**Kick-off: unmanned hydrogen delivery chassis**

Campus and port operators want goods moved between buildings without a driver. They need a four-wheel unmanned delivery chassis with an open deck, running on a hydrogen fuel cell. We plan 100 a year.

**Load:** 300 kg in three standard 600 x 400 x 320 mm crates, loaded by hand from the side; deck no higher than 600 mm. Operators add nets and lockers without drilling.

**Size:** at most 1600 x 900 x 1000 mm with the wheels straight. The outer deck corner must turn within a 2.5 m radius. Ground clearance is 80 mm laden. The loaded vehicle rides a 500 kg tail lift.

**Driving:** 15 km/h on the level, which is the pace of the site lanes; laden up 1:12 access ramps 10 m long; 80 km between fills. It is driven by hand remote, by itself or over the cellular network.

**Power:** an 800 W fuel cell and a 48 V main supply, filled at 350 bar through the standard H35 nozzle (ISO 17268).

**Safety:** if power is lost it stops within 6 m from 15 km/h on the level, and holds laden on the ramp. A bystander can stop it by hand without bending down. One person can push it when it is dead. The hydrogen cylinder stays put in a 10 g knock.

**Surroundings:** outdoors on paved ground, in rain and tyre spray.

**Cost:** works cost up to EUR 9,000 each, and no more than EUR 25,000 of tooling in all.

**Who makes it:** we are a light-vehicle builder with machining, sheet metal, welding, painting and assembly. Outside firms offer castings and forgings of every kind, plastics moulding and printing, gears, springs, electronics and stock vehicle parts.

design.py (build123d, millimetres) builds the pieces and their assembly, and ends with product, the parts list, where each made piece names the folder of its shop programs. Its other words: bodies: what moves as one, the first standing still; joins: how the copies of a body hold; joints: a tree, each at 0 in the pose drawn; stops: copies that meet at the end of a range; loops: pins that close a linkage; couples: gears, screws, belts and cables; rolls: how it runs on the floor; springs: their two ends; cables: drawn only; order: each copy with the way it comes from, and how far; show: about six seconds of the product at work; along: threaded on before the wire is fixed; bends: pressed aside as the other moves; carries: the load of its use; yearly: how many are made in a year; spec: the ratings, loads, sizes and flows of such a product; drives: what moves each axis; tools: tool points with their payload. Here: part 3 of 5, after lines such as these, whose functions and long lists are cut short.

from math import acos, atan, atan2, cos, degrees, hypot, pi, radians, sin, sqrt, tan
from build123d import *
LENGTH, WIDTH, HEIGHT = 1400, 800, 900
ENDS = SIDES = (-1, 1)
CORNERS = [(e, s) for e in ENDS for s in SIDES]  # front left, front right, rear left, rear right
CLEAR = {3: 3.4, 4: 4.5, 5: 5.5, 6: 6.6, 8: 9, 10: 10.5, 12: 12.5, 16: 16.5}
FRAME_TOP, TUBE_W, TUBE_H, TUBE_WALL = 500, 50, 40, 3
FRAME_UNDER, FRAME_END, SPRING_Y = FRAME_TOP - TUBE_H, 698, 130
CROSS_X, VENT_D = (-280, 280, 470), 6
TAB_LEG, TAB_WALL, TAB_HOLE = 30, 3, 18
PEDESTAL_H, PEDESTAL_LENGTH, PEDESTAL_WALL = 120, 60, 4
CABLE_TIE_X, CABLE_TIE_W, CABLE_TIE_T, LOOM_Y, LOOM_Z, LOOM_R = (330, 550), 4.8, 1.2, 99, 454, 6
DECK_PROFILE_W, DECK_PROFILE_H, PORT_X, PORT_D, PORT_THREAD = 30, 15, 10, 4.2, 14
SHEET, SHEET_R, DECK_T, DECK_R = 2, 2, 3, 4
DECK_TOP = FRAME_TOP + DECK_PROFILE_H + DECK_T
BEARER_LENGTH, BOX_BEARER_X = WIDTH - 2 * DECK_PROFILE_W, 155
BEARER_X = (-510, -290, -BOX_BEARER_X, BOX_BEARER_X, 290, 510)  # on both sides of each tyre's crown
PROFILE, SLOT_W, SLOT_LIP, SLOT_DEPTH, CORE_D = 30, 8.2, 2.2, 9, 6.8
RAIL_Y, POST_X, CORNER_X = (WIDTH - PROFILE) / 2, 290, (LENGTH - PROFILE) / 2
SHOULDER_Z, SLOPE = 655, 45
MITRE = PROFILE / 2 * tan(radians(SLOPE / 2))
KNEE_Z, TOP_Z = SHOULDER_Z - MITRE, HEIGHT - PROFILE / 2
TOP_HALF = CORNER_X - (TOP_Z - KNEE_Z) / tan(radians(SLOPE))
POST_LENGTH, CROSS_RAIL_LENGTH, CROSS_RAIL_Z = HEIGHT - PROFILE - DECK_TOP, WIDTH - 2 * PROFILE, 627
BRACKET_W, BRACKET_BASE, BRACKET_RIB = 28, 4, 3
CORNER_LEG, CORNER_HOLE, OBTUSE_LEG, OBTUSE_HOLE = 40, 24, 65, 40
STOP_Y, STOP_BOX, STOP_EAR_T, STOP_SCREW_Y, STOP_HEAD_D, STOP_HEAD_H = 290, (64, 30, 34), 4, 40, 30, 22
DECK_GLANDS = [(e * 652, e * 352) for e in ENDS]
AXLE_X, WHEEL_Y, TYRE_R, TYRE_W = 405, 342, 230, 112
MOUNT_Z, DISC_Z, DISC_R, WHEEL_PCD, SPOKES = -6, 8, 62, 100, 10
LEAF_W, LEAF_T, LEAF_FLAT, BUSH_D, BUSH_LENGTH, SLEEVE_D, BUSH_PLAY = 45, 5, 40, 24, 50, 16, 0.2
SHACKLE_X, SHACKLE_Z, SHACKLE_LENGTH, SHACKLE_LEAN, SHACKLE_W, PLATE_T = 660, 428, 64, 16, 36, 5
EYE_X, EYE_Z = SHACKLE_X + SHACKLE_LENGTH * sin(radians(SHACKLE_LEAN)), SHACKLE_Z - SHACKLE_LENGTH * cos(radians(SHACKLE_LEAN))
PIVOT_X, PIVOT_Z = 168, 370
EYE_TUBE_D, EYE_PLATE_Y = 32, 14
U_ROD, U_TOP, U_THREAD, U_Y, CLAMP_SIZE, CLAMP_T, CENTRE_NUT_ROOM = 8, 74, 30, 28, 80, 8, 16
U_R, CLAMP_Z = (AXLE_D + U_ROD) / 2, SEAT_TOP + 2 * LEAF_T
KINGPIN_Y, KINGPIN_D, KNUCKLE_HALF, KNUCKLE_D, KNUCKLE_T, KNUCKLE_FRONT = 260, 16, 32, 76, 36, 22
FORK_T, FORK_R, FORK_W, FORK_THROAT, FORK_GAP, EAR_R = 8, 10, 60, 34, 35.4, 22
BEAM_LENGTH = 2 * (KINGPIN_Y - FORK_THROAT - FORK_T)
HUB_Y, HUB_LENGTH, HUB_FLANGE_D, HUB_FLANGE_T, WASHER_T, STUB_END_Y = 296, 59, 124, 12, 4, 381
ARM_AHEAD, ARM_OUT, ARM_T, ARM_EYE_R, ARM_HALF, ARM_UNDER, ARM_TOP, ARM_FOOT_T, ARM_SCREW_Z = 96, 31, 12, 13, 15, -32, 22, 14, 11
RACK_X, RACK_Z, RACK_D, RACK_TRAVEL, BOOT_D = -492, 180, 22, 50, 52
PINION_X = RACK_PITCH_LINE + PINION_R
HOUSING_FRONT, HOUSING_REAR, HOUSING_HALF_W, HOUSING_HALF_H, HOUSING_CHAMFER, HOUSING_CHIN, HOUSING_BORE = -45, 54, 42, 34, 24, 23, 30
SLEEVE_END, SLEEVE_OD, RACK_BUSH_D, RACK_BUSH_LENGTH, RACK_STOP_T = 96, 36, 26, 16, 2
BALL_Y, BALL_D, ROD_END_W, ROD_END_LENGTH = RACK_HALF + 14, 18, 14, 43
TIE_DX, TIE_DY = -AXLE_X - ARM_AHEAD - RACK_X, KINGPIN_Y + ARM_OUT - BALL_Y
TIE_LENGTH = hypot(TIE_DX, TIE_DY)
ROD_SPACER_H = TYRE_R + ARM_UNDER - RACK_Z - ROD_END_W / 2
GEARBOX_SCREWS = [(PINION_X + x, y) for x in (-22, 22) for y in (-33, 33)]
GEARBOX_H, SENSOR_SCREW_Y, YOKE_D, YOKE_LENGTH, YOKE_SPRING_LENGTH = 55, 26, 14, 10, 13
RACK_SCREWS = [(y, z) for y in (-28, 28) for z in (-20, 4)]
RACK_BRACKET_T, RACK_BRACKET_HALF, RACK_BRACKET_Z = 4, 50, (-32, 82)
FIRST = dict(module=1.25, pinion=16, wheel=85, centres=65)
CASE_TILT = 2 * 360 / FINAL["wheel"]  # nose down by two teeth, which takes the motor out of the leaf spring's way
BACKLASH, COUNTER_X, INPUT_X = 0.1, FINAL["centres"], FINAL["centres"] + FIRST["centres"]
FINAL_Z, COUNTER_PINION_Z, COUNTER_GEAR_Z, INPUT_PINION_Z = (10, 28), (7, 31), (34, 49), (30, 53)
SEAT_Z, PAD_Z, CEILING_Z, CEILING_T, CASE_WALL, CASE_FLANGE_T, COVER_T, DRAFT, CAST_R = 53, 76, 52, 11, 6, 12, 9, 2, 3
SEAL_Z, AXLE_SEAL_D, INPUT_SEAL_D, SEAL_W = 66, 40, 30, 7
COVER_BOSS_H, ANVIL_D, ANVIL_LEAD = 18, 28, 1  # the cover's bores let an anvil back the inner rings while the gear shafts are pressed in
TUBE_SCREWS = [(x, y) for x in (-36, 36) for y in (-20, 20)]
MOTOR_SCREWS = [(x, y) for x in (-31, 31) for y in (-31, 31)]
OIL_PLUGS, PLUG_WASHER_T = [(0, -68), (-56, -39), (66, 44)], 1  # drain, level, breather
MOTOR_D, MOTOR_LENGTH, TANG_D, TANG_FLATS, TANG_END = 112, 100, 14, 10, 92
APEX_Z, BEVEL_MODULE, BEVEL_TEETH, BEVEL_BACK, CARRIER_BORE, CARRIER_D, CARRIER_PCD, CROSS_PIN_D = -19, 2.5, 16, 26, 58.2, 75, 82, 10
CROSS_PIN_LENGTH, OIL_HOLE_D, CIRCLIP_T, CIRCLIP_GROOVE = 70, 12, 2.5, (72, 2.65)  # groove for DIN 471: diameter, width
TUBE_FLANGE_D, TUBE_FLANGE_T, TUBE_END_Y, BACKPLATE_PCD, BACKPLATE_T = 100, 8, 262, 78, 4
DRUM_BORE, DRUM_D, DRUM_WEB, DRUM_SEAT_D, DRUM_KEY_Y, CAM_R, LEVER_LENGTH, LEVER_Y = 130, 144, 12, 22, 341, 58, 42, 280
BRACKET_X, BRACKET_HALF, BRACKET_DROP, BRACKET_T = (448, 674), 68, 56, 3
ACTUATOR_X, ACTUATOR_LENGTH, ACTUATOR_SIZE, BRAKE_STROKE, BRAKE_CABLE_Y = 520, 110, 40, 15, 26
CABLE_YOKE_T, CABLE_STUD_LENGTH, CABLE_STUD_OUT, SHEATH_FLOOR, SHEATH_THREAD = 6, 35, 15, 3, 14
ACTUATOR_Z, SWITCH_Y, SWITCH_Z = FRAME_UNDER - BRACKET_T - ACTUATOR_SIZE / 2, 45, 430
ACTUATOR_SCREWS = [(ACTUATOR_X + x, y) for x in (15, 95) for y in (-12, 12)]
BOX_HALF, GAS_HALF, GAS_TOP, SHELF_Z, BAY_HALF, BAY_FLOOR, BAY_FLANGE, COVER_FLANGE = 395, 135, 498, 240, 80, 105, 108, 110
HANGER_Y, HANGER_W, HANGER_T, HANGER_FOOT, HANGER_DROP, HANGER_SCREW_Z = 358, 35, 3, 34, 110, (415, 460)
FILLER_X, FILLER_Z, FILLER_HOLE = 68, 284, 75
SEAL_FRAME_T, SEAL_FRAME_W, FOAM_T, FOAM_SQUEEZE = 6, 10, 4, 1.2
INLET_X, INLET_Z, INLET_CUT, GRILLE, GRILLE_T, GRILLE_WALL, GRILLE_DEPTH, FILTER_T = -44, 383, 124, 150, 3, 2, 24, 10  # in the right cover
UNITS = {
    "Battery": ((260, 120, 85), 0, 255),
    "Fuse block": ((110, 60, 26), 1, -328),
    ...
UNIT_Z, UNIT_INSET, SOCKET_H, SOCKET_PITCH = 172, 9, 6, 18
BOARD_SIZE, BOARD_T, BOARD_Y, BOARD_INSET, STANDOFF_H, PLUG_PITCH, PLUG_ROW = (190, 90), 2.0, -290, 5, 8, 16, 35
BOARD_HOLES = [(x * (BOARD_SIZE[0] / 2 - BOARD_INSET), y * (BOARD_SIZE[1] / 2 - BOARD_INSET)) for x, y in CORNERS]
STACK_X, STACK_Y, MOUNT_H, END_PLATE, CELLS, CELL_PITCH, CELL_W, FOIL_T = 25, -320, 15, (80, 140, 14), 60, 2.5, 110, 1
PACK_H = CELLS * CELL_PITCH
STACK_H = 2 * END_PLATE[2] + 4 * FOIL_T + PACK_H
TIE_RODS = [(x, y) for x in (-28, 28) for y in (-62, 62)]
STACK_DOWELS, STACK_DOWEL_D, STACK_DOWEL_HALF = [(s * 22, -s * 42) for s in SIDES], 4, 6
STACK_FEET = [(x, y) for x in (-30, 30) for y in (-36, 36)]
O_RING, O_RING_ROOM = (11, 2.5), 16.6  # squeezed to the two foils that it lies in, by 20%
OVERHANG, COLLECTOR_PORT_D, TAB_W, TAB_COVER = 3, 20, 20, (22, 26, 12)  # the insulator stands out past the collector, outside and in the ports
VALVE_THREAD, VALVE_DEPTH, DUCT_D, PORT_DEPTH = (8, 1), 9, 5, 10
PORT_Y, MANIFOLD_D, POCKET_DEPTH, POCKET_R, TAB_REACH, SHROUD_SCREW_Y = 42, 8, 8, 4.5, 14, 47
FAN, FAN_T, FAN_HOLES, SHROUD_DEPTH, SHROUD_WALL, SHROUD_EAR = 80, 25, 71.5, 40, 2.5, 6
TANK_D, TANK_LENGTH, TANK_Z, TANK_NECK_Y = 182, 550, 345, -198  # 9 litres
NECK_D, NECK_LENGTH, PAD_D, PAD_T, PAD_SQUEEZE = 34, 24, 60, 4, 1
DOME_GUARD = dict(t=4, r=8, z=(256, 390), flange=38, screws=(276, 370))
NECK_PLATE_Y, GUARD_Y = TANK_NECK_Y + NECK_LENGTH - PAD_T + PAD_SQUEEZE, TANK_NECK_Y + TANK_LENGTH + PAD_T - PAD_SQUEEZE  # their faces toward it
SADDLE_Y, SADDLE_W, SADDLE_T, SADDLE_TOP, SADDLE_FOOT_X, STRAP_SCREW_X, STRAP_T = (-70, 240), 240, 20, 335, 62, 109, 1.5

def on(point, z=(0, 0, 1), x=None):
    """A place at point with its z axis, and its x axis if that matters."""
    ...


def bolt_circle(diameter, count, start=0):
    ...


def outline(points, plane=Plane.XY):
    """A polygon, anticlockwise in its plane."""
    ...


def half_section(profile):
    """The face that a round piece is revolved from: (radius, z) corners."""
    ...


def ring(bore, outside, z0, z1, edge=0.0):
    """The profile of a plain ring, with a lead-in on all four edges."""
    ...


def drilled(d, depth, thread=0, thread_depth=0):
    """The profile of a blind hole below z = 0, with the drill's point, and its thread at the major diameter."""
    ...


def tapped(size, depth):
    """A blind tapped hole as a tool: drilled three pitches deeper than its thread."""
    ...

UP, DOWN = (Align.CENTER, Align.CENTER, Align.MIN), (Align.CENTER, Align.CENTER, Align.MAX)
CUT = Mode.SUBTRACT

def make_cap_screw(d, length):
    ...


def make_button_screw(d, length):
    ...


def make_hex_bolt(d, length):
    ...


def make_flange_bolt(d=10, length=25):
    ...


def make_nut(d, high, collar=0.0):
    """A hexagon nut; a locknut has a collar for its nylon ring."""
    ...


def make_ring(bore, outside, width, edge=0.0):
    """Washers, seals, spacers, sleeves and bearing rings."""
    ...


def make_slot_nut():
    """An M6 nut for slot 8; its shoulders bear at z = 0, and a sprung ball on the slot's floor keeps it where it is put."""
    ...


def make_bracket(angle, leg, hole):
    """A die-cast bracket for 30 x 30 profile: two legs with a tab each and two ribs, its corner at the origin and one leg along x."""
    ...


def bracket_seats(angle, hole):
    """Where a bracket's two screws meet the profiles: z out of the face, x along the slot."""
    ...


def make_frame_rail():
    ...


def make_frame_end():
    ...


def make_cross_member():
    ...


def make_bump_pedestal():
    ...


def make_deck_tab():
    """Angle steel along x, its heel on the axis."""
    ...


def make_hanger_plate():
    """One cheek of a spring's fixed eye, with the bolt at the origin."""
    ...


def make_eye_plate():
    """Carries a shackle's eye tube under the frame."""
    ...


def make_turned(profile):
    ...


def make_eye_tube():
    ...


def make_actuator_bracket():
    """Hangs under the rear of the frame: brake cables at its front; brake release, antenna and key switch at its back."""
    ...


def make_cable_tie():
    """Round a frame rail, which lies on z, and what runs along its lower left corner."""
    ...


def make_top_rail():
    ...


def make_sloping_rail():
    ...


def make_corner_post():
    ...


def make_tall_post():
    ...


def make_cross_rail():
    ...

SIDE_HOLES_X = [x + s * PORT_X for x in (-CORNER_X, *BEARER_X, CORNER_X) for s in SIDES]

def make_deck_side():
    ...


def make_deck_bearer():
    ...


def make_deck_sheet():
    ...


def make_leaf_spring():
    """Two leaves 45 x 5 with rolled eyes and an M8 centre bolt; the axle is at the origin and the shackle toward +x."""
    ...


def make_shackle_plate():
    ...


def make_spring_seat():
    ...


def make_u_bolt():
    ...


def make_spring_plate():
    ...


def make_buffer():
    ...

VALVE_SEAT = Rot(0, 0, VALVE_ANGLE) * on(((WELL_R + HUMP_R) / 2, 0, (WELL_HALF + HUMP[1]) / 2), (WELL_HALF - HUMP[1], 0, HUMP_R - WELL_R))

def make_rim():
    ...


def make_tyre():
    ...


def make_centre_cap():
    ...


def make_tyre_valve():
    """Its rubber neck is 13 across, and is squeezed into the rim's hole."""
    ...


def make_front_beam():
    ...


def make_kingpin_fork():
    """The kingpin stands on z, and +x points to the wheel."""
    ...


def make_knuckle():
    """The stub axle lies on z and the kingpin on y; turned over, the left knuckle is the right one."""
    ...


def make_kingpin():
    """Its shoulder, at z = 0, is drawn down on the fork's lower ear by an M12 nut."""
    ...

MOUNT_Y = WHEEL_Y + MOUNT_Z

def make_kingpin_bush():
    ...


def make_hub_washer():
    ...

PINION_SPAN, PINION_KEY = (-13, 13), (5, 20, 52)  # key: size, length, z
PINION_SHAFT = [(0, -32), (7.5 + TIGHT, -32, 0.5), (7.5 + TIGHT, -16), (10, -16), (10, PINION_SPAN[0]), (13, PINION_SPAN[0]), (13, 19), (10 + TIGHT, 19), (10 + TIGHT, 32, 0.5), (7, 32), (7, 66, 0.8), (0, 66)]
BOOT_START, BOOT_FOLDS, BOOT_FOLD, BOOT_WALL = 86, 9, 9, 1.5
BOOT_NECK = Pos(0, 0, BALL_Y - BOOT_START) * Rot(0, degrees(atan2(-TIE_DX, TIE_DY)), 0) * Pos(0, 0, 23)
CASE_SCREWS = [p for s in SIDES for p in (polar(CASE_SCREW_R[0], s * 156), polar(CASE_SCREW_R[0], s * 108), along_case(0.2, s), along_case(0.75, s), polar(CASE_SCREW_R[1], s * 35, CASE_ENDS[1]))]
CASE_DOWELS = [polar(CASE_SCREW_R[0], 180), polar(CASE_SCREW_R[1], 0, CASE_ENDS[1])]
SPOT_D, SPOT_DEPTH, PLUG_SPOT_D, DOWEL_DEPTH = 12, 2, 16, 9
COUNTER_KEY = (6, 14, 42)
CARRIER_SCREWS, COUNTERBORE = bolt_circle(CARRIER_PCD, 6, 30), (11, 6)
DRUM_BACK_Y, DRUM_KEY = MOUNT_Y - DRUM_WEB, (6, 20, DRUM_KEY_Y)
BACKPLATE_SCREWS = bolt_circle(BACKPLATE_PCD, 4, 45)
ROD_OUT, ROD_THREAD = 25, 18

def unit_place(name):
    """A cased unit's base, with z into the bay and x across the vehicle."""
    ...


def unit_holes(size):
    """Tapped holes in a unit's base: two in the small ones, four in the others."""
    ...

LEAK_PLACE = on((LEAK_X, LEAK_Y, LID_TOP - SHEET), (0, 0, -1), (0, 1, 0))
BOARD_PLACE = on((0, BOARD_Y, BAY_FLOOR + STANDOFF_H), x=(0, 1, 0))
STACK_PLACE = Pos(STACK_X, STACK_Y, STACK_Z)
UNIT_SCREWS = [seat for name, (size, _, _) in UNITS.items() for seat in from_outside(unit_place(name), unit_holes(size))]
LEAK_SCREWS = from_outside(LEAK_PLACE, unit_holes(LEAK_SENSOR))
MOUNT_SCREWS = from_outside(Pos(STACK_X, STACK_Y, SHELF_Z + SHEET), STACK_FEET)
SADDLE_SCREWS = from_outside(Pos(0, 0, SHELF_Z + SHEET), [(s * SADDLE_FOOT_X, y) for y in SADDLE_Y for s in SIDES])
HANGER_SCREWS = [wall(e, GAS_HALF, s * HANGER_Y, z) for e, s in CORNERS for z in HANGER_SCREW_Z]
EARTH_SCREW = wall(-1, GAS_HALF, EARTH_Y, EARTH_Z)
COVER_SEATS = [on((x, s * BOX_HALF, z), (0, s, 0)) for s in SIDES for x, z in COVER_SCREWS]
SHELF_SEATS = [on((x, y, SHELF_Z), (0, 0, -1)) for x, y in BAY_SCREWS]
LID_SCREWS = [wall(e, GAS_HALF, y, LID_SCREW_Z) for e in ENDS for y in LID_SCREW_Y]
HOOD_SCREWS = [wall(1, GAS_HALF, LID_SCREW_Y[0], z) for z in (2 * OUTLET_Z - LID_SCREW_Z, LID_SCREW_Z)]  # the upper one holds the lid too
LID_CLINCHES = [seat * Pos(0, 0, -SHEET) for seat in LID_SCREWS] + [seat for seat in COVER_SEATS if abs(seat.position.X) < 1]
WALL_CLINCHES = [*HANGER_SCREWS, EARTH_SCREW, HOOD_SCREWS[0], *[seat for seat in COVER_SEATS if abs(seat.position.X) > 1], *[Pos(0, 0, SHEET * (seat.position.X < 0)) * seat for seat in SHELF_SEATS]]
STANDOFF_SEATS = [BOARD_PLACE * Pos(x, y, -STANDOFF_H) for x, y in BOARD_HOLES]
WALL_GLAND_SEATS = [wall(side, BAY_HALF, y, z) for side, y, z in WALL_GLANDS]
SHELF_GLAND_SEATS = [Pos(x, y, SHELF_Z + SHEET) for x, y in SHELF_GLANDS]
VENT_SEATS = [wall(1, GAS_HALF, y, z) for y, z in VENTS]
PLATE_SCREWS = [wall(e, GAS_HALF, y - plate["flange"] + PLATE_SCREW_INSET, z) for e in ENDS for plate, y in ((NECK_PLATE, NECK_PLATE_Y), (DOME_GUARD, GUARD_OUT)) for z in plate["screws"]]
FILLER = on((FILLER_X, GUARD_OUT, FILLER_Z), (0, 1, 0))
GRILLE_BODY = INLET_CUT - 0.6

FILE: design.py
GRILLE_BORE, FILTER_SQUEEZE = GRILLE_BODY - 2 * GRILLE_WALL, 1


def make_inlet_grille():
    """Louvred filter frame for a 124 cut-out. Its slats shed rain toward -y, and a sprung catch in each wall holds it in the cover."""
    slats, pitch, catch_w, catch_length, barb = 10, 11.5, 14, 18, 0.8
    with BuildPart() as grille:
        with BuildSketch():
            RectangleRounded(GRILLE, GRILLE, 5)
        extrude(amount=GRILLE_T)
        Box(GRILLE_BODY, GRILLE_BODY, GRILLE_DEPTH, align=DOWN)
        Box(GRILLE_BORE, GRILLE_BORE, 4 * GRILLE_DEPTH, mode=CUT)
        with PolarLocations(GRILLE_BODY / 2, 4):
            with Locations((0, 0, -SHEET + 1)):
                Box(4 * GRILLE_WALL, catch_w + 2, catch_length + 1, align=DOWN, mode=CUT)
            add(extrude(outline([(-GRILLE_WALL, -SHEET), (barb, -SHEET), (0, -SHEET - 4), (0, -SHEET - catch_length), (-GRILLE_WALL, -SHEET - catch_length)], Plane.XZ), catch_w / 2, both=True, mode=Mode.PRIVATE))
        with BuildSketch(Plane.YZ):
            with GridLocations(pitch, 0, slats, 1):
                Polygon((-5, GRILLE_T), (3, -7), (5, -7), (-3, GRILLE_T), align=None)
        extrude(amount=GRILLE_BORE / 2, both=True)
    return grille.part


def make_air_filter():
    """Cut over size, it is pushed into the grille from behind."""
    with BuildPart() as pad:
        Box(GRILLE_BORE + 2 * FILTER_SQUEEZE, GRILLE_BORE + 2 * FILTER_SQUEEZE, FILTER_T, align=UP)
    return pad.part


SOCKETS = {"Battery": 2, "Fuse block": 6, "Stack relay": 2, "Contactor": 2, "Drive controller": 4, "Boost converter": 3, "Computer": 3, "Steering controller": 4, "Low-voltage converter": 3, "Radio receiver": 2}


def socket_x(name, k):
    return (k - (SOCKETS[name] - 1) / 2) * SOCKET_PITCH - 105 * (name == "Battery")


def make_unit(size, sockets, finned=False):
    """A bought unit in its case: M4 holes in its base, keyed sockets on its face."""
    length, width, high = size
    with BuildPart() as unit:
        with BuildSketch():
            RectangleRounded(length, width, 4)
        extrude(amount=high)
        if finned:
            with Locations(*[(0, s * y, high) for s in SIDES for y in range(14, int(width / 2) - 3, 7)]):
                Box(length, 4, 8, align=DOWN, mode=CUT)
        with Locations(*[(x, 0, high) for x in sockets]):
            Box(14, 16, SOCKET_H, align=UP)
        with Locations(*unit_holes(size)):
            Cylinder(2, 9, align=UP, mode=CUT)
    return unit.part


def make_cased(name):
    return make_unit(UNITS[name][0], [socket_x(name, k) for k in range(SOCKETS[name])], "controller" in name or "converter" in name)


ANTENNA_STUD = 12


def make_antenna():
    return make_turned([(0, -ANTENNA_STUD), (6, -ANTENNA_STUD), (6, 0), (16, 0), (16, 12, 4), (0, 12)])


def make_control_board():
    with BuildPart() as board:
        with BuildSketch():
            Rectangle(*BOARD_SIZE)
            with Locations(*BOARD_HOLES):
                Circle(1.6, mode=CUT)
        extrude(amount=BOARD_T)
    return board.part


# ---------------------------------------------------------------- fuel cell and cylinder

POCKETS = [[(s * 34, -23), (s * 34, 23), (s * 6, 0)] for s in SIDES] + [[(-30, s * 30), (30, s * 30), (0, s * 5)] for s in SIDES]
FOOT_THREAD, FOOT_STUD, SHROUD_THREAD = 9, 7, 8


def pocket_plan():
    with BuildSketch() as plan:
        for corners in POCKETS:
            add(outline(corners))
        fillet(plan.vertices(), POCKET_R)
    return plan.sketch


def plate_dowels(upper):
    """The lower plate lies turned over."""
    return [(x, y if upper else -y) for x, y in STACK_DOWELS]


def valve_seat(upper):
    """Hydrogen comes in at the upper plate's front edge; water and spent gas leave at the lowest point, by the lower plate's inner end."""
    length, width, thick = END_PLATE
    return on((-length / 2, -PORT_Y, thick / 2), (-1, 0, 0), (0, 1, 0)) if upper else on((0, -width / 2, thick / 2), (0, -1, 0), (1, 0, 0))


def duct_length(upper):
    return END_PLATE[0] / 2 if upper else END_PLATE[1] / 2 - PORT_Y


def make_end_plate(upper):
    """Ribbed end plate with one gas port; z = 0 lies on the cells. The lower one takes the tie rods and the feet."""
    (length, width, thick), (valve_d, valve_pitch) = END_PLATE, VALVE_THREAD
    with BuildPart() as plate:
        with BuildSketch():
            RectangleRounded(length, width, 5)
        extrude(amount=thick)
        extrude(Plane.XY.offset(thick) * pocket_plan(), -POCKET_DEPTH, mode=CUT)
        with Locations(*TIE_RODS):
            Hole(CLEAR[5] / 2 if upper else 2.5)
        with Locations(*[on((x, y, 0), (0, 0, -1)) for x, y in plate_dowels(upper)]):
            add(make_turned(drilled(STACK_DOWEL_D, STACK_DOWEL_HALF + 1.5)), mode=CUT)
        with Locations(on((0, -PORT_Y, 0), (0, 0, -1))):
            add(make_turned(drilled(MANIFOLD_D, PORT_DEPTH)), mode=CUT)
        with Locations(valve_seat(upper)):
            add(make_turned(drilled(valve_d - valve_pitch, VALVE_DEPTH + 3 * valve_pitch, valve_d, VALVE_DEPTH)), mode=CUT)
            Cylinder(DUCT_D / 2, duct_length(upper), align=DOWN, mode=CUT)
        if not upper:
            with Locations(*[(x, y, thick) for x, y in STACK_FEET]):
                add(tapped(5, FOOT_THREAD), mode=CUT)
        with Locations(*[on((length / 2, s * SHROUD_SCREW_Y, thick / 2), (1, 0, 0)) for s in SIDES]):
            add(tapped(4, SHROUD_THREAD), mode=CUT)
    return plate.part


def make_upper_end_plate():
    return make_end_plate(True)


def make_lower_end_plate():
    return make_end_plate(False)


def make_foil(tab):
    """The copper current collector, with its tab, or the larger insulator between it and the end plate."""
    more = 0 if tab else 2 * OVERHANG
    with BuildPart() as foil:
        with BuildSketch():
            RectangleRounded(END_PLATE[0] + more, CELL_W + more, 2)
            if tab:
                with Locations((-END_PLATE[0] / 2, 0)):
                    SlotCenterToCenter(2 * TAB_REACH, TAB_W)
                with Locations((-END_PLATE[0] / 2 - TAB_REACH, 0)):
                    Circle(CLEAR[5] / 2, mode=CUT)
            with GridLocations(0, 2 * PORT_Y, 1, 2):
                Circle((COLLECTOR_PORT_D if tab else O_RING_ROOM) / 2, mode=CUT)
            with Locations(*STACK_DOWELS):
                Circle(STACK_DOWEL_D / 2 + 0.1, mode=CUT)
        extrude(amount=FOIL_T)
    return foil.part


def make_current_collector():
    return make_foil(True)


def make_insulator():
    return make_foil(False)


def make_tab_cover():
    """Rubber boot over a collector's tab and its lug. Its mouth, at x = 0, grips the tab; the lead leaves at its +y side."""
    length, width, high = TAB_COVER
    with BuildPart() as boot:
        with BuildSketch(Plane.YZ):
            RectangleRounded(width, high, 3)
        extrude(amount=-length)
        with Locations((-length / 2, 0, 0)):
            Box(length - 3.6, width - 4, high - 4, mode=CUT)
        Box(6, TAB_W - 0.4, FOIL_T - 0.3, mode=CUT)
        with Locations(on((-length / 2, width / 2, 0), (0, 1, 0))):
            Cylinder(2.5, 6, mode=CUT)
    return boot.part


def make_cell_pack():
    """Graphite plates, membranes and gaskets: air passes along x, hydrogen through two manifolds."""
    with BuildPart() as pack:
        Box(END_PLATE[0], CELL_W, PACK_H, align=UP)
        with BuildSketch(Plane.YZ):
            with Locations((0, PACK_H / 2)):
                with GridLocations(0, 2 * CELL_PITCH, 1, CELLS // 2):
                    Rectangle(2 * PORT_Y - 2 * MANIFOLD_D, 2)
        extrude(amount=END_PLATE[0], both=True, mode=CUT)
        with GridLocations(0, 2 * PORT_Y, 1, 2):
            Hole(MANIFOLD_D / 2)
        with Locations(*STACK_DOWELS):
            Hole(STACK_DOWEL_D / 2 + 0.05)
    return pack.part


def make_stack_mount():
    """Rubber bobbin, M5 stud above and M5 hole below."""
    return make_turned([(0, 7), (2.5, 7), (2.5, 0), (7.5, 0), (7.5, MOUNT_H), (2.5, MOUNT_H), (2.5, MOUNT_H + FOOT_STUD), (0, MOUNT_H + FOOT_STUD)])


FAN_SCREWS = [(x * FAN_HOLES / 2, y * FAN_HOLES / 2) for x, y in CORNERS]
SHROUD_SCREWS = [(s * SHROUD_SCREW_Y, e * (STACK_H - END_PLATE[2]) / 2) for e, s in CORNERS]


def make_fan_shroud():
    """Stands on the stack's air outlet at z = 0 and carries both fans."""
    wide, high, plate = 2 * PORT_Y + 4, PACK_H + 2 * SHROUD_WALL, SHROUD_DEPTH - 10
    with BuildPart() as shroud:
        Box(CELL_W, STACK_H, SHROUD_EAR, align=UP)
        with BuildSketch():
            RectangleRounded(wide - 4, 2 * FAN + 2, 4)
        extrude(amount=SHROUD_DEPTH)
        Box(wide - 4 - 2 * SHROUD_WALL, high - 2 * SHROUD_WALL + 4, plate, align=UP, mode=CUT)
        with GridLocations(0, FAN, 1, 2):
            Hole(FAN / 2 - 2)
            with Locations(*[(x, y, SHROUD_DEPTH) for x, y in FAN_SCREWS]):
                Cylinder(1.4, SHROUD_DEPTH - plate, align=DOWN, mode=CUT)
        with Locations(*SHROUD_SCREWS):
            Hole(CLEAR[4] / 2)
        with GridLocations(0, PACK_H + 3 * FOIL_T, 1, 2):
            Box(CELL_W, 2 * FOIL_T, OVERHANG + 0.5, align=UP, mode=CUT)  # for the insulators' edges
    return shroud.part


def make_fan():
    with BuildPart() as fan:
        with BuildSketch():
            RectangleRounded(FAN, FAN, 4)
        extrude(amount=4)
        Cylinder(FAN / 2 - 0.5, FAN_T, align=UP)
        Hole(FAN / 2 - 2)
        Cylinder(15, FAN_T - 2, align=UP)
        with PolarLocations(26, 4):
            Box(26, 4, 2, align=UP)
        with PolarLocations(25, 7):
            with Locations(Pos(0, 0, 13) * Rot(40, 0, 0)):
                Box(23, 17, 1.2)
        with Locations(*FAN_SCREWS):
            Hole(2.1)
    return fan.part


VALVE_H, VALVE_STUD = 34, 7


def make_gas_valve():
    """Normally closed solenoid valve, with an M8 x 1 stud and a bonded face seal below, and a 6 mm push-in port on top."""
    with BuildPart() as valve:
        revolve(half_section([(2, -VALVE_STUD), (4, -VALVE_STUD), (4, 0), (6.2, 0), (6.2, 5), (11, 5), (11, 12), (13, 12), (13, VALVE_H - 6, 2), (5.5, VALVE_H - 6), (5.5, VALVE_H), (2, VALVE_H)]), Axis.Z)
    return valve.part


def make_cylinder():
    """Type III cylinder; its M18 x 1.5 neck is at z = 0 and its body toward -z."""
    r, wall_t, neck, dome = TANK_D / 2, 8, NECK_LENGTH, 75
    with BuildPart() as tank:
        with BuildSketch(Plane.XZ):
            with BuildLine():
                Polyline((9, -neck - wall_t), (9, 0), (NECK_D / 2, 0), (NECK_D / 2, -neck))
                for radius, start, less in ((r, NECK_D / 2, 0), (r - wall_t, 9, wall_t)):
                    Spline((start, -neck - less), (radius, -neck - dome), tangents=((1, -0.15), (0, -1)))
                    Line((radius, -neck - dome), (radius, dome - TANK_LENGTH))
                    Spline((radius, dome - TANK_LENGTH), (0, less - TANK_LENGTH), tangents=((0, -1), (-1, 0)))
                Line((0, -TANK_LENGTH), (0, wall_t - TANK_LENGTH))
            make_face()
        revolve(axis=Axis.Z)
    return tank.part


REGULATOR_LENGTH = 50
# Each port's way, its place along the body, its diameter and its reach
REGULATOR_PORTS = {"outlet": ((-1, 0, 0), 40, 11, 36), "fill": ((1, 0, 0), 14, 14, 36), "relief": ((0, 1, 0), 14, 14, 36), "sensor": ((0, -1, 0), 14, 18, 36), "coil": ((-1, 0, 0), 16, 26, 56)}


def make_regulator():
    """On-tank valve and regulator in one body. Its solenoid shuts the cylinder itself, and both relief devices blow into one port."""
    with BuildPart() as valve:
        revolve(half_section([(0, -18), (9, -18), (9, 0), (20, 0, 2), (20, 30), (23, 30), (23, REGULATOR_LENGTH, 3), (0, REGULATOR_LENGTH)]), Axis.Z)
        for way, z, d, reach in REGULATOR_PORTS.values():
            with Locations(on((0, 0, z), way)):
                Cylinder(d / 2, reach, align=UP)
    return valve.part


def saddle_plan():
    """Seen along the cylinder, whose axis is the origin."""
    base, top = SHELF_Z + SHEET - TANK_Z, SADDLE_TOP - TANK_Z
    with BuildSketch() as plan:
        Polygon((-SADDLE_W / 2, top), (-SADDLE_W / 2, top - 25), (-SADDLE_FOOT_X - 18, base), (SADDLE_FOOT_X + 18, base), (SADDLE_W / 2, top - 25), (SADDLE_W / 2, top), align=None)
        Circle(TANK_D / 2, mode=CUT)
    return plan.sketch


SADDLE_THREAD = 14
SADDLE_TAPS = [on((s * STRAP_SCREW_X, SADDLE_TOP - TANK_Z, 0), (0, 1, 0)) for s in SIDES] + [on((s * SADDLE_FOOT_X, SHELF_Z + SHEET - TANK_Z, 0), (0, -1, 0)) for s in SIDES]


def make_saddle():
    with BuildPart() as saddle:
        extrude(saddle_plan(), SADDLE_T / 2, both=True)
        with Locations(*SADDLE_TAPS):
            add(tapped(6, SADDLE_THREAD), mode=CUT)
    return saddle.part


def make_strap():
    r, foot, bend = TANK_D / 2 + FOAM_T - FOAM_SQUEEZE + STRAP_T / 2, SADDLE_TOP - TANK_Z + STRAP_T / 2, 2 + STRAP_T / 2
    with BuildPart() as strap:
        with BuildSketch():
            with BuildLine():
                ThreePointArc((r, 0), (0, r), (-r, 0))
                for s in SIDES:
                    FilletPolyline((s * r, 0), (s * r, foot), (s * SADDLE_W / 2, foot), radius=bend)
            trace(line_width=STRAP_T)
        extrude(amount=SADDLE_T / 2, both=True)
        with Locations(*SADDLE_TAPS[:2]):
            Cylinder(CLEAR[6] / 2, 4 * STRAP_T, mode=CUT)
    return strap.part


def make_strap_liner():
    """Sponge strip, squeezed on the cylinder; it lets the cylinder swell as it is filled."""
    with BuildPart() as liner:
        revolve(half_section(ring(TANK_D - 2 * FOAM_SQUEEZE, TANK_D + 2 * (FOAM_T - FOAM_SQUEEZE), -SADDLE_T / 2, SADDLE_T / 2)), Axis.Z, 180)
    return liner.part


# ---------------------------------------------------------------- where the copies stand


def upright(x, y, z, e):
    """A plate of PLATE_T centred on y, its x toward the end e and its y up."""
    return on((x, y + e * PLATE_T / 2, z), (0, -e, 0), (e, 0, 0))


def lifted(places, z):
    return [place * Pos(0, 0, z) for place in places]


def behind(places, z):
    """On the far face of what is z thick, looking the other way."""
    return [place * on((0, 0, -z), (0, 0, -1)) for place in places]


def pattern(places, points, z=0.0):
    return [place * Pos(x, y, z) for place in places for x, y in points]


def rail_brackets():
    """Each bracket's place and the two profiles that it joins: those on the deck, the other square ones, the obtuse ones."""
    feet, square, obtuse = [], [], []
    for k, (e, s) in enumerate(CORNERS, 1):
        y, half, side, end = s * RAIL_Y, PROFILE / 2, (s + 3) // 2, (e + 3) // 2
        for way in ENDS:
            x = e * POST_X + way * half
            feet.append((on((x, y, DECK_TOP), x=(way, 0, 0)), f"Deck side-{side}", f"Tall post-{k}"))
            if (e, s, way) != (-1, 1, 1):
                square.append((on((x, y, HEIGHT - PROFILE), (0, 0, -1), (way, 0, 0)), f"Top rail-{side}", f"Tall post-{k}"))
        feet.append((on((e * (CORNER_X - half), y, DECK_TOP), x=(-e, 0, 0)), f"Deck side-{side}", f"Corner post-{k}"))
        feet.append((on((e * CORNER_X, y - s * half, DECK_TOP), x=(0, -s, 0)), f"Deck bearer-{end}", f"Corner post-{k}"))
        square.append((on((e * CORNER_X, y - s * half, CROSS_RAIL_Z - half), (0, 0, -1), (0, -s, 0)), f"Cross rail-{end}", f"Corner post-{k}"))
        obtuse.append((on((e * (TOP_HALF - MITRE), y, HEIGHT - PROFILE), (0, 0, -1), (-e, 0, 0)), f"Top rail-{side}", f"Sloping rail-{k}"))
        obtuse.append((on((e * (CORNER_X - half), y, KNEE_Z - MITRE), (-e, 0, 0), (0, 0, -1)), f"Corner post-{k}", f"Sloping rail-{k}"))
    return feet, square, obtuse


FEET, SQUARE, OBTUSE = rail_brackets()
SQUARE_LEGS, OBTUSE_LEGS = bracket_seats(90, CORNER_HOLE), bracket_seats(180 - SLOPE, OBTUSE_HOLE)
FOOT_SEATS = [(place * SQUARE_LEGS[0], deck) for place, deck, _ in FEET]
RAIL_SEATS = [(place * SQUARE_LEGS[1], post) for place, _, post in FEET]
RAIL_SEATS += [(place * leg, rail) for brackets, legs in ((SQUARE, SQUARE_LEGS), (OBTUSE, OBTUSE_LEGS)) for place, *rails in brackets for leg, rail in zip(legs, rails)]
TAB_SEATS = [(on((x, s * (SPRING_Y + TUBE_W / 2 + TAB_HOLE), FRAME_TOP), (0, 0, -1), (0, 1, 0)), f"Deck bearer-{k}") for k, x in enumerate(BEARER_X, 3) for s in SIDES]
HANGER_SEATS = [(on((e * BOX_BEARER_X, s * HANGER_Y, FRAME_TOP), (0, 0, -1), (0, 1, 0)), f"Deck bearer-{3 + BEARER_X.index(e * BOX_BEARER_X)}") for e, s in CORNERS]
STOPS = [on((e * CORNER_X, e * STOP_Y, CROSS_RAIL_Z + PROFILE / 2), x=(0, e, 0)) for e in ENDS]
STOP_SEATS = [(stop * Pos(s * STOP_SCREW_Y, 0), f"Cross rail-{k}") for k, stop in enumerate(STOPS, 1) for s in SIDES]
SLOT_NUTS = [(seat * Pos(0, 0, -SLOT_LIP - DECK_T), rail) for seat, rail in FOOT_SEATS] + [(seat * Pos(0, 0, -SLOT_LIP), rail) for seat, rail in RAIL_SEATS + TAB_SEATS + HANGER_SEATS + STOP_SEATS]

FRAME_Z, DECK_Z = FRAME_TOP - TUBE_H / 2, FRAME_TOP + DECK_PROFILE_H / 2
SPRINGS = [on((e * AXLE_X, s * SPRING_Y, TYRE_R), x=(e, 0, 0)) for e, s in CORNERS]
PINS = [on((e * x, s * SPRING_Y, z), (0, s, 0)) for x, z in ((PIVOT_X, PIVOT_Z), (EYE_X, EYE_Z), (SHACKLE_X, SHACKLE_Z)) for e, s in CORNERS]
FRONT, REAR = ([on((e * AXLE_X, 0, TYRE_R), (0, s, 0), (0, 0, 1)) for s in SIDES] for e in ENDS)
WHEELS = lifted(FRONT + REAR, WHEEL_Y)
KINGPINS = [on((-AXLE_X, s * KINGPIN_Y, TYRE_R), x=(0, s, 0)) for s in SIDES]
RACK = Pos(RACK_X, 0, RACK_Z)
PINION = RACK * on((PINION_X, 0, 0), x=(-1, 0, 0))
RACK_ENDS = [RACK * on((0, 0, 0), (0, s, 0), (-1, 0, 0)) for s in SIDES]
TIE_RODS_AT = [on((RACK_X, s * BALL_Y, RACK_Z), (TIE_DX, s * TIE_DY, 0), (0, 0, 1)) for s in SIDES]
ARM_EYES = [Pos(-AXLE_X - ARM_AHEAD, s * (KINGPIN_Y + ARM_OUT), RACK_Z) for s in SIDES]
YOKE = RACK * on((-RACK_D / 2 + 0.02, 0, 0), (-1, 0, 0))
AXLE = on((AXLE_X, 0, TYRE_R), (0, 1, 0), (-1, 0, 0))
CASE = AXLE * Rot(0, 0, -CASE_TILT)
COUNTER, INPUT = CASE * Pos(COUNTER_X, 0), CASE * Pos(INPUT_X, 0)
INPUT_PHASE = Rot(0, 0, 180 / FIRST["pinion"])
APEX = Pos(AXLE_X, APEX_Z, TYRE_R)
GEAR_BEARINGS = [*behind([COUNTER, INPUT], 0), *lifted([COUNTER, INPUT], SEAT_Z)]
FRONT_BEARINGS = [*behind(lifted(FRONT, HUB_Y + 14), 0), *lifted(FRONT, HUB_Y + HUB_LENGTH - 14)]
ACTUATOR_ROD = on((ACTUATOR_X, 0, ACTUATOR_Z), (-1, 0, 0), (0, 1, 0))
SWITCHES = [on((BRACKET_X[1], s * SWITCH_Y, SWITCH_Z), (1, 0, 0)) for s in SIDES]

ANTENNA_SEAT = on((BRACKET_X[1], 0, SWITCH_Z), (1, 0, 0))  # at the tail, in the open
STACK_TOP = STACK_PLACE * Pos(0, 0, STACK_H)
END_PLATES = [STACK_PLACE * on((0, 0, END_PLATE[2]), (0, 0, -1), (1, 0, 0)), STACK_TOP * Pos(0, 0, -END_PLATE[2])]
PURGE_VALVE, SUPPLY_VALVE = (plate * valve_seat(upper) for upper, plate in enumerate(END_PLATES))
TAB_COVERS = [STACK_PLACE * Pos(-END_PLATE[0] / 2 - OVERHANG - 2, 0, z) for z in (END_PLATE[2] + 1.5 * FOIL_T, STACK_H - END_PLATE[2] - 1.5 * FOIL_T)]
SHROUD = STACK_PLACE * on((END_PLATE[0] / 2, 0, STACK_H / 2), (1, 0, 0), (0, 1, 0))
FANS = pattern([SHROUD], [(0, s * FAN / 2) for s in SIDES], SHROUD_DEPTH)
TANK = on((0, TANK_NECK_Y, TANK_Z), (0, -1, 0), (1, 0, 0))
SADDLES = [on((0, y, TANK_Z), (0, -1, 0), (1, 0, 0)) for y in SADDLE_Y]
DECK_GLAND_SEATS = [on((*gland, DECK_TOP - DECK_T), (0, 0, -1)) for gland in DECK_GLANDS]
GLANDS = WALL_GLAND_SEATS + SHELF_GLAND_SEATS + VENT_SEATS
INLET = on((INLET_X, BOX_HALF + SHEET, INLET_Z), (0, 1, 0), (-1, 0, 0))
BUFFERS = [on((e * AXLE_X, s * SPRING_Y, FRAME_UNDER - PEDESTAL_H), (0, 0, -1)) for e, s in CORNERS]
PLUG_SEATS = behind(pattern([CASE], OIL_PLUGS), COVER_T - SPOT_DEPTH)
CABLE_ENDS = pattern([ACTUATOR_ROD], [(s * BRAKE_CABLE_Y, 0) for s in SIDES], ROD_OUT)
SHEATH_STOPS = [on((BRACKET_X[0], s * BRAKE_CABLE_Y, ACTUATOR_Z), (-1, 0, 0)) for s in SIDES]
BAY_MOUTHS = [on((0, s * BOX_HALF, (BAY_FLOOR + SHEET + SHELF_Z) / 2), (0, -s, 0), (1, 0, 0)) for s in SIDES]

AT = {
    "Frame rail": [Pos(0, s * SPRING_Y, FRAME_Z) for s in SIDES],
    "Frame end": [on((e * (FRAME_END - TUBE_W / 2), 0, FRAME_Z), x=(0, 1, 0)) for e in ENDS],
    "Cross member": [on((x, 0, FRAME_Z), x=(0, 1, 0)) for x in CROSS_X],
    "Bump pedestal": [Pos(e * AXLE_X, s * SPRING_Y, FRAME_UNDER - PEDESTAL_H / 2) for e, s in CORNERS],
    "Deck tab": [on((x, s * (SPRING_Y + TUBE_W / 2), FRAME_TOP), (0, 0, -1), (-s, 0, 0)) for x in BEARER_X for s in SIDES],
    "Hanger plate": [upright(e * PIVOT_X, s * SPRING_Y + w * (TUBE_W + PLATE_T) / 2, PIVOT_Z, e) for e, s in CORNERS for w in SIDES],
    "Eye plate": [upright(e * SHACKLE_X, s * SPRING_Y + w * EYE_PLATE_Y, SHACKLE_Z, e) for e, s in CORNERS for w in SIDES],
    "Eye tube": lifted(PINS[8:], -LEAF_W / 2),
    "Actuator bracket": [Pos(0, 0, FRAME_UNDER)],
    "Cable tie": [on((x, s * SPRING_Y, FRAME_Z), (1, 0, 0), (0, 1, 0)) for x in CABLE_TIE_X for s in SIDES] + [on((-x, -SPRING_Y, FRAME_Z), (-1, 0, 0), (0, -1, 0)) for x in CABLE_TIE_X],
    "Deck side": [Pos(0, s * RAIL_Y, DECK_Z) for s in SIDES],
    "Deck bearer": [on((e * CORNER_X, 0, DECK_Z), x=(0, 1, 0)) for e in ENDS] + [on((x, 0, DECK_Z), (0, 0, -1), (0, 1, 0)) for x in BEARER_X],
    "Bearer screw": [on((x, s * WIDTH / 2, DECK_Z), (0, s, 0)) for s in SIDES for x in SIDE_HOLES_X],
    "Deck sheet": [Pos(0, 0, DECK_TOP - DECK_T)],
    "Deck screw": lifted([seat for seat, _ in TAB_SEATS], TAB_WALL) + lifted([seat for seat, _ in HANGER_SEATS], HANGER_T),
    "Top rail": [on((-TOP_HALF, s * RAIL_Y, TOP_Z), (0, -1, 0), (1, 0, 0)) for s in SIDES],
    "Sloping rail": [on((e * CORNER_X, s * RAIL_Y, KNEE_Z), (0, e, 0), (-e * cos(radians(SLOPE)), 0, sin(radians(SLOPE)))) for e, s in CORNERS],
    "Corner post": [on((e * CORNER_X, s * RAIL_Y, DECK_TOP), (0, e, 0), (0, 0, 1)) for e, s in CORNERS],
    "Tall post": [on((e * POST_X, s * RAIL_Y, DECK_TOP), (0, e, 0), (0, 0, 1)) for e, s in CORNERS],
    "Cross rail": [on((e * CORNER_X, -CROSS_RAIL_LENGTH / 2, CROSS_RAIL_Z), x=(0, 1, 0)) for e in ENDS],
    "Corner bracket": [place for place, *_ in FEET + SQUARE],
    "Obtuse bracket": [place for place, *_ in OBTUSE],
    "Foot screw": lifted([seat for seat, _ in FOOT_SEATS], BRACKET_BASE),
    "Bracket screw": lifted([seat for seat, _ in RAIL_SEATS], BRACKET_BASE),
    "Slot nut": [place for place, _ in SLOT_NUTS],
    "Leaf spring": SPRINGS,
    "Spring bush": lifted(PINS, BUSH_PLAY - BUSH_LENGTH / 2),
    "Bush sleeve": lifted(PINS, -BUSH_LENGTH / 2),
    "Shackle plate": [upright(e * (SHACKLE_X + EYE_X) / 2, s * SPRING_Y + w * (BUSH_LENGTH + PLATE_T) / 2, (SHACKLE_Z + EYE_Z) / 2, e) * Rot(0, 0, SHACKLE_LEAN - 90) for e, s in CORNERS for w in SIDES],
    "Spring bolt": lifted(PINS, BUSH_LENGTH / 2 + PLATE_T),
    "Spring nut": behind(PINS, BUSH_LENGTH / 2 + PLATE_T),
    "Spring seat": SPRINGS,
    "U-bolt": pattern(SPRINGS, [(0, s * U_Y) for s in SIDES]),
    "Spring plate": lifted(SPRINGS, CLAMP_Z),
    "U-bolt nut": pattern(SPRINGS, [(e * U_R, s * U_Y) for s in SIDES for e in ENDS], CLAMP_Z + CLAMP_T),
    "Bump stop": BUFFERS,
    "Bump stop nut": behind(BUFFERS, PEDESTAL_WALL),
    "Rim": WHEELS,
    "Tyre": WHEELS,
    "Centre cap": WHEELS,
    "Tyre valve": [wheel * VALVE_SEAT for wheel in WHEELS],
    "Wheel bolt": pattern(WHEELS, bolt_circle(WHEEL_PCD, 4, 45), DISC_Z),
    "Hub washer": lifted(FRONT + REAR, HUB_Y + HUB_LENGTH),
    "Hub nut": lifted(FRONT + REAR, HUB_Y + HUB_LENGTH + WASHER_T),
    "Front beam": [on((-AXLE_X, -BEAM_LENGTH / 2, TYRE_R), (0, 1, 0), (0, 0, -1))],
    "Kingpin fork": KINGPINS,
    "Knuckle": [on((-AXLE_X, s * KINGPIN_Y, TYRE_R), (0, s, 0), (-1, 0, 0)) for s in SIDES],
    "Kingpin bush": lifted(KINGPINS, KNUCKLE_HALF) + behind(KINGPINS, KNUCKLE_HALF),
    "Kingpin": lifted(KINGPINS, -FORK_GAP),
    "Kingpin nut": behind(KINGPINS, FORK_GAP + FORK_T),
    "Left steering arm": [Pos(-AXLE_X, -KINGPIN_Y, TYRE_R)],
    "Right steering arm": [Pos(-AXLE_X, KINGPIN_Y, TYRE_R)],
    "Arm screw": [on((-AXLE_X - KNUCKLE_FRONT - ARM_FOOT_T, s * KINGPIN_Y, TYRE_R + w * ARM_SCREW_Z), (-1, 0, 0)) for s in SIDES for w in SIDES],
    "Grease nipple": [on((KNUCKLE_FRONT - AXLE_X, s * KINGPIN_Y, TYRE_R), (1, 0, 0)) for s in SIDES],
    "Front hub": lifted(FRONT, HUB_Y),
    "Front bearing inner": FRONT_BEARINGS,
    "Front bearing outer": FRONT_BEARINGS,
    "Hub spacer": lifted(FRONT, HUB_Y + 14),
    "Rack bracket": [RACK],
    "Rack housing": [RACK],
    "Rack screw": [RACK * on((HOUSING_REAR + RACK_BRACKET_T, y, z), (1, 0, 0)) for y, z in RACK_SCREWS],
    "Rack sleeve": lifted(RACK_ENDS, HOUSING_HALF_W),
    "Rack bush": lifted(RACK_ENDS, SLEEVE_END),
    "Rack": [RACK * on((0, 0, 0), (0, 1, 0), (1, 0, 0))],
    "Steering pinion": [PINION],
    "Pinion key": [PINION * Pos(7 - 0.6 * PINION_KEY[0], 0, PINION_KEY[2])],
    "Lower pinion bearing inner": lifted([PINION], -25),
    "Lower pinion bearing outer": lifted([PINION], -25),
    "Upper pinion bearing inner": lifted([PINION], 19),
    "Upper pinion bearing outer": lifted([PINION], 19),
    "Sensor magnet": behind([PINION], -PINION_SHAFT[0][1] - 3),
    "Angle sensor": [RACK * on((PINION_X, 0, -HOUSING_HALF_H), (0, 0, -1), (1, 0, 0))],
    "Sensor screw": [RACK * on((PINION_X, s * SENSOR_SCREW_Y, -HOUSING_HALF_H - 4), (0, 0, -1)) for s in SIDES],
    "Yoke pad": [YOKE],
    "Yoke spring": lifted([YOKE], YOKE_LENGTH),
    "Yoke plug": lifted([YOKE], YOKE_LENGTH + YOKE_SPRING_LENGTH + 10),
    "Steering motor": [RACK * Pos(PINION_X, 0, HOUSING_HALF_H)],
    "Steering motor output": lifted([PINION], HOUSING_HALF_H),
    "Steering motor screw": pattern([RACK], GEARBOX_SCREWS, HOUSING_HALF_H + GEARBOX_H),
    "Joint socket": lifted(RACK_ENDS, BALL_Y),
    "Tie rod": TIE_RODS_AT,
    "Jam nut": behind(TIE_RODS_AT, ROD_END_LENGTH - TIE_LENGTH),
    "Rod end": lifted(TIE_RODS_AT, TIE_LENGTH),
    "Rod end ball": ARM_EYES,
    "Rod end spacer": lifted(ARM_EYES, ROD_END_W / 2),
    "Rod end bolt": behind(ARM_EYES, ROD_END_W / 2),
    "Rod end nut": lifted(ARM_EYES, ROD_END_W / 2 + ROD_SPACER_H + ARM_T),
    "Boot": lifted(RACK_ENDS, BOOT_START),
    "Boot clamp": lifted(RACK_ENDS, BOOT_START + 2),
    "Boot clip": [end * Pos(0, 0, BOOT_START) * BOOT_NECK * Pos(0, 0, 3) for end in RACK_ENDS],
    "Gear case": [CASE],
    "Gear cover": [CASE],
    "Case screw": behind(pattern([CASE], CASE_SCREWS), COVER_T - SPOT_DEPTH),
    "Case dowel": behind(pattern([CASE], CASE_DOWELS), -DOWEL_DEPTH),
    "Sealing washer": PLUG_SEATS,
    "Oil plug": lifted(PLUG_SEATS[:2], PLUG_WASHER_T),
    "Breather": lifted(PLUG_SEATS[2:], PLUG_WASHER_T),
    "Input shaft": [INPUT * INPUT_PHASE],
    "Countershaft": [COUNTER],
    "Counter gear": [COUNTER],
    "Counter key": [COUNTER * Pos(10 - 0.6 * COUNTER_KEY[0], 0, COUNTER_KEY[2])],
    "Gear bearing inner": GEAR_BEARINGS,
    "Gear bearing outer": GEAR_BEARINGS,
    "Final gear": [AXLE],
    "Carrier": [AXLE],
    "Carrier screw": pattern([AXLE], CARRIER_SCREWS, FINAL_Z[1] - COUNTERBORE[1]),
    "Carrier bearing inner": lifted(REAR, SEAT_Z),
    "Carrier bearing outer": lifted(REAR, SEAT_Z),
    "Cross pin": [APEX * on((-CROSS_PIN_LENGTH / 2, 0, 0), (1, 0, 0))],
    "Circlip": lifted([AXLE], APEX_Z),
    "Side gear": [APEX * on((0, 0, 0), (0, s, 0), (0, 0, 1)) for s in SIDES],
    "Spider gear": [APEX * on((0, 0, 0), (e, 0, 0), (0, 1, 0)) * Rot(0, 0, 180 / BEVEL_TEETH) for e in ENDS],
    "Axle seal": lifted(REAR, SEAL_Z),
    "Input seal": lifted([INPUT], SEAL_Z),
    "Sealing cap": behind([COUNTER, INPUT], COVER_BOSS_H),
    "Drive motor": lifted([INPUT], PAD_Z),
    "Motor rotor": lifted([INPUT * INPUT_PHASE], PAD_Z),
    "Motor screw": pattern([INPUT], MOTOR_SCREWS, PAD_Z + MOTOR_LENGTH),
    "Tube flange": [on((AXLE_X, s * PAD_Z, TYRE_R), (0, s, 0), (1, 0, 0)) for s in SIDES],
    "Tube screw": [on((AXLE_X + x, s * (PAD_Z + TUBE_FLANGE_T), TYRE_R + z), (0, s, 0)) for s in SIDES for x, z in TUBE_SCREWS],
    "Axle tube": lifted(REAR, PAD_Z + TUBE_FLANGE_T),
    "Axle end": lifted(REAR, TUBE_END_Y),
    "Left half shaft": REAR[:1],
    "Right half shaft": REAR[1:],
    "Rear bearing inner": lifted(REAR, HUB_Y - 15),
    "Rear bearing outer": lifted(REAR, HUB_Y - 15),
    "Drum spacer": lifted(REAR, HUB_Y),
    "Drum key": pattern(REAR, [(DRUM_SEAT_D / 2 - 0.6 * DRUM_KEY[0], 0)], DRUM_KEY_Y),
    "Brake drum": lifted(REAR, MOUNT_Y),
    "Left brake": lifted(REAR[:1], HUB_Y),
    "Right brake": lifted(REAR[1:], HUB_Y),
    "Left brake lever": pattern(REAR[:1], [(CAM_R, 0)], HUB_Y),
    "Right brake lever": pattern(REAR[1:], [(CAM_R, 0)], HUB_Y),
    "Brake screw": pattern(REAR, BACKPLATE_SCREWS, HUB_Y + BACKPLATE_T),
    "Brake actuator": [Pos(ACTUATOR_X, 0, ACTUATOR_Z)],
    "Actuator rod": [ACTUATOR_ROD],
    "Actuator screw": [Pos(x, y, FRAME_UNDER) for x, y in ACTUATOR_SCREWS],
    "Cable yoke": lifted([ACTUATOR_ROD], ROD_OUT),
    "Cable yoke nut": lifted([ACTUATOR_ROD], ROD_OUT + CABLE_YOKE_T),
    "Cable stud": lifted(CABLE_ENDS, CABLE_STUD_LENGTH - CABLE_STUD_OUT),
    "Cable stud nut": behind(CABLE_ENDS, 0) + lifted(CABLE_ENDS, CABLE_YOKE_T),
    "Cable bush": SHEATH_STOPS,
    "Cable bush nut": behind(SHEATH_STOPS, BRACKET_T),
    "Stop button": STOPS,
    "Stop button screw": lifted([seat for seat, _ in STOP_SEATS], STOP_EAR_T),
    "Release knob": SWITCHES[:1],
    "Key switch": SWITCHES[1:],
    "Panel nut": behind(GLANDS, SHEET) + behind(DECK_GLAND_SEATS, DECK_T) + behind(SWITCHES, BRACKET_T),
    "Gas bay": [Pos(0, 0, 0)],
    "Inlet wall": [Pos(0, 0, 0)],
    "Bay lid": [Pos(0, 0, 0)],
    "Outlet hood": [Pos(0, 0, 0)],
    "Electrics bay": [Pos(0, 0, 0)],
    "Box cover": [on((0, -BOX_HALF, 0), (0, -1, 0), (1, 0, 0))],
    "Filler cover": [on((0, BOX_HALF, 0), (0, 1, 0), (-1, 0, 0))],
    "Seal frame": BAY_MOUTHS,
    "Cover seal": BAY_MOUTHS,
    "Neck plate": [Pos(0, 0, 0)],
    "Dome guard": [Pos(0, 0, 0)],
    "Neck pad": [on((0, NECK_PLATE_Y, TANK_Z), (0, 1, 0))],
    "Dome pad": [on((0, GUARD_Y, TANK_Z), (0, -1, 0))],
    "Plate screw": PLATE_SCREWS,
    "Fill receptacle": [FILLER],
    "Receptacle nut": behind([FILLER], DOME_GUARD["t"]),
    "Filler plug": [on((FILLER_X, BOX_HALF + SHEET, FILLER_Z), (0, 1, 0))],
    "Box hanger": [on((e * GAS_HALF, s * HANGER_Y, FRAME_TOP), x=(e, 0, 0)) for e, s in CORNERS],
    "Clinch nut": behind(WALL_CLINCHES + LID_CLINCHES, SHEET),
    "Box screw": lifted(HANGER_SCREWS, HANGER_T) + [EARTH_SCREW] + lifted(COVER_SEATS + SHELF_SEATS, SHEET),
    "Lid screw": [seat for seat in LID_SCREWS if seat.position != HOOD_SCREWS[1].position] + lifted(HOOD_SCREWS, SHEET),
    "Cable gland": GLANDS + DECK_GLAND_SEATS,
    "Antenna": [ANTENNA_SEAT],
    "Antenna nut": behind([ANTENNA_SEAT], BRACKET_T),
    "Inlet grille": [INLET],
    "Air filter": lifted([INLET], -GRILLE_DEPTH),
    **{name: [unit_place(name)] for name in UNITS},
    "Leak sensor": [LEAK_PLACE],
    "Unit screw": UNIT_SCREWS + LEAK_SCREWS,
    "Stand-off": STANDOFF_SEATS,
    "Control board": [BOARD_PLACE],
    "Board screw": pattern([BOARD_PLACE], BOARD_HOLES, BOARD_T),
    "Stack mount": pattern([STACK_PLACE], STACK_FEET, -MOUNT_H),
    "Mount screw": MOUNT_SCREWS,
    "Lower end plate": END_PLATES[:1],
    "Upper end plate": END_PLATES[1:],
    "Insulator": lifted([STACK_PLACE], END_PLATE[2]) + lifted([STACK_TOP], -END_PLATE[2] - FOIL_T),
    "Current collector": lifted([STACK_PLACE], END_PLATE[2] + FOIL_T) + lifted([STACK_TOP], -END_PLATE[2] - 2 * FOIL_T),
    "Tab cover": TAB_COVERS,
    "Port seal": [place for z in (END_PLATE[2] + FOIL_T, STACK_H - END_PLATE[2] - FOIL_T) for place in pattern([STACK_PLACE], [(0, s * PORT_Y) for s in SIDES], z)],
    "Cell pack": lifted([STACK_PLACE], END_PLATE[2] + 2 * FOIL_T),
    "Stack dowel": [place for z in (END_PLATE[2], STACK_H - END_PLATE[2]) for place in pattern([STACK_PLACE], STACK_DOWELS, z - STACK_DOWEL_HALF)],
    "Stack rod": pattern([STACK_TOP], TIE_RODS, 9),
    "Stack nut": pattern([STACK_TOP], TIE_RODS),
    "Gas valve": [PURGE_VALVE, SUPPLY_VALVE],
    "Fan shroud": [SHROUD],
    "Shroud screw": pattern([SHROUD], SHROUD_SCREWS, SHROUD_EAR),
    "Fan": FANS,
    "Fan screw": pattern(FANS, FAN_SCREWS, 4),
    "Hydrogen cylinder": [TANK],
    "Regulator": [TANK],
    "Saddle": SADDLES,
    "Strap": SADDLES,
    "Strap liner": SADDLES,
    "Saddle screw": SADDLE_SCREWS + [saddle * tap * Pos(0, 0, STRAP_T) for saddle in SADDLES for tap in SADDLE_TAPS[:2]],
}


def copies(piece, name):
    return [place * piece for place in AT[name]]


if __name__ == "__main__":
    assembly = Compound(children=[
        *copies(make_frame_rail(), "Frame rail"),  # Frame rail
        *copies(make_frame_end(), "Frame end"),  # Frame end
        *copies(make_cross_member(), "Cross member"),  # Cross member
        *copies(make_bump_pedestal(), "Bump pedestal"),  # Bump pedestal
        *copies(make_deck_tab(), "Deck tab"),  # Deck tab
        *copies(make_hanger_plate(), "Hanger plate"),  # Hanger plate
        *copies(make_eye_plate(), "Eye plate"),  # Eye plate
        *copies(make_eye_tube(), "Eye tube"),  # Eye tube
        *copies(make_actuator_bracket(), "Actuator bracket"),  # Actuator bracket
        *copies(make_cable_tie(), "Cable tie"),  # Cable tie
        *copies(make_deck_side(), "Deck side"),  # Deck side
        *copies(make_deck_bearer(), "Deck bearer"),  # Deck bearer
        *copies(make_button_screw(5, 40), "Bearer screw"),  # Bearer screw
        *copies(make_deck_sheet(), "Deck sheet"),  # Deck sheet
        *copies(make_cap_screw(6, 10), "Deck screw"),  # Deck screw
        *copies(make_top_rail(), "Top rail"),  # Top rail
        *copies(make_sloping_rail(), "Sloping rail"),  # Sloping rail
        *copies(make_corner_post(), "Corner post"),  # Corner post
        *copies(make_tall_post(), "Tall post"),  # Tall post
        *copies(make_cross_rail(), "Cross rail"),  # Cross rail
        *copies(make_bracket(90, CORNER_LEG, CORNER_HOLE), "Corner bracket"),  # Corner bracket
        *copies(make_bracket(180 - SLOPE, OBTUSE_LEG, OBTUSE_HOLE), "Obtuse bracket"),  # Obtuse bracket
        *copies(make_button_screw(6, 14), "Foot screw"),  # Foot screw
        *copies(make_button_screw(6, 12), "Bracket screw"),  # Bracket screw
        *copies(make_slot_nut(), "Slot nut"),  # Slot nut
        *copies(make_leaf_spring(), "Leaf spring"),  # Leaf spring
        *copies(make_ring(SLEEVE_D + 0.06, BUSH_D + 0.08, BUSH_LENGTH - 2 * BUSH_PLAY, 0.4), "Spring bush"),  # Spring bush
        *copies(make_ring(10.2, SLEEVE_D, BUSH_LENGTH, 0.3), "Bush sleeve"),  # Bush sleeve
        *copies(make_shackle_plate(), "Shackle plate"),  # Shackle plate
        *copies(make_hex_bolt(10, 75), "Spring bolt"),  # Spring bolt
        *copies(make_nut(10, 8.4, 3), "Spring nut"),  # Spring nut
        *copies(make_spring_seat(), "Spring seat"),  # Spring seat
        *copies(make_u_bolt(), "U-bolt"),  # U-bolt
        *copies(make_spring_plate(), "Spring plate"),  # Spring plate
        *copies(make_nut(8, 6.8, 2.4), "U-bolt nut"),  # U-bolt nut
        *copies(make_buffer(), "Bump stop"),  # Bump stop
        *copies(make_nut(8, 6.8, 2.4), "Bump stop nut"),  # Bump stop nut
        *copies(make_rim(), "Rim"),  # Rim
        *copies(make_tyre(), "Tyre"),  # Tyre
        *copies(make_centre_cap(), "Centre cap"),  # Centre cap
        *copies(make_tyre_valve(), "Tyre valve"),  # Tyre valve
        *copies(make_flange_bolt(), "Wheel bolt"),  # Wheel bolt
        *copies(make_hub_washer(), "Hub washer"),  # Hub washer
        *copies(make_nut(16, 14.8, 4.8), "Hub nut"),  # Hub nut
        *copies(make_front_beam(), "Front beam"),  # Front beam
        *copies(make_kingpin_fork(), "Kingpin fork"),  # Kingpin fork
        *copies(make_knuckle(), "Knuckle"),  # Knuckle
        *copies(make_kingpin_bush(), "Kingpin bush"),  # Kingpin bush
        *copies(make_kingpin(), "Kingpin"),  # Kingpin
        *copies(make_nut(12, 10.8, 3.6), "Kingpin nut"),  # Kingpin nut
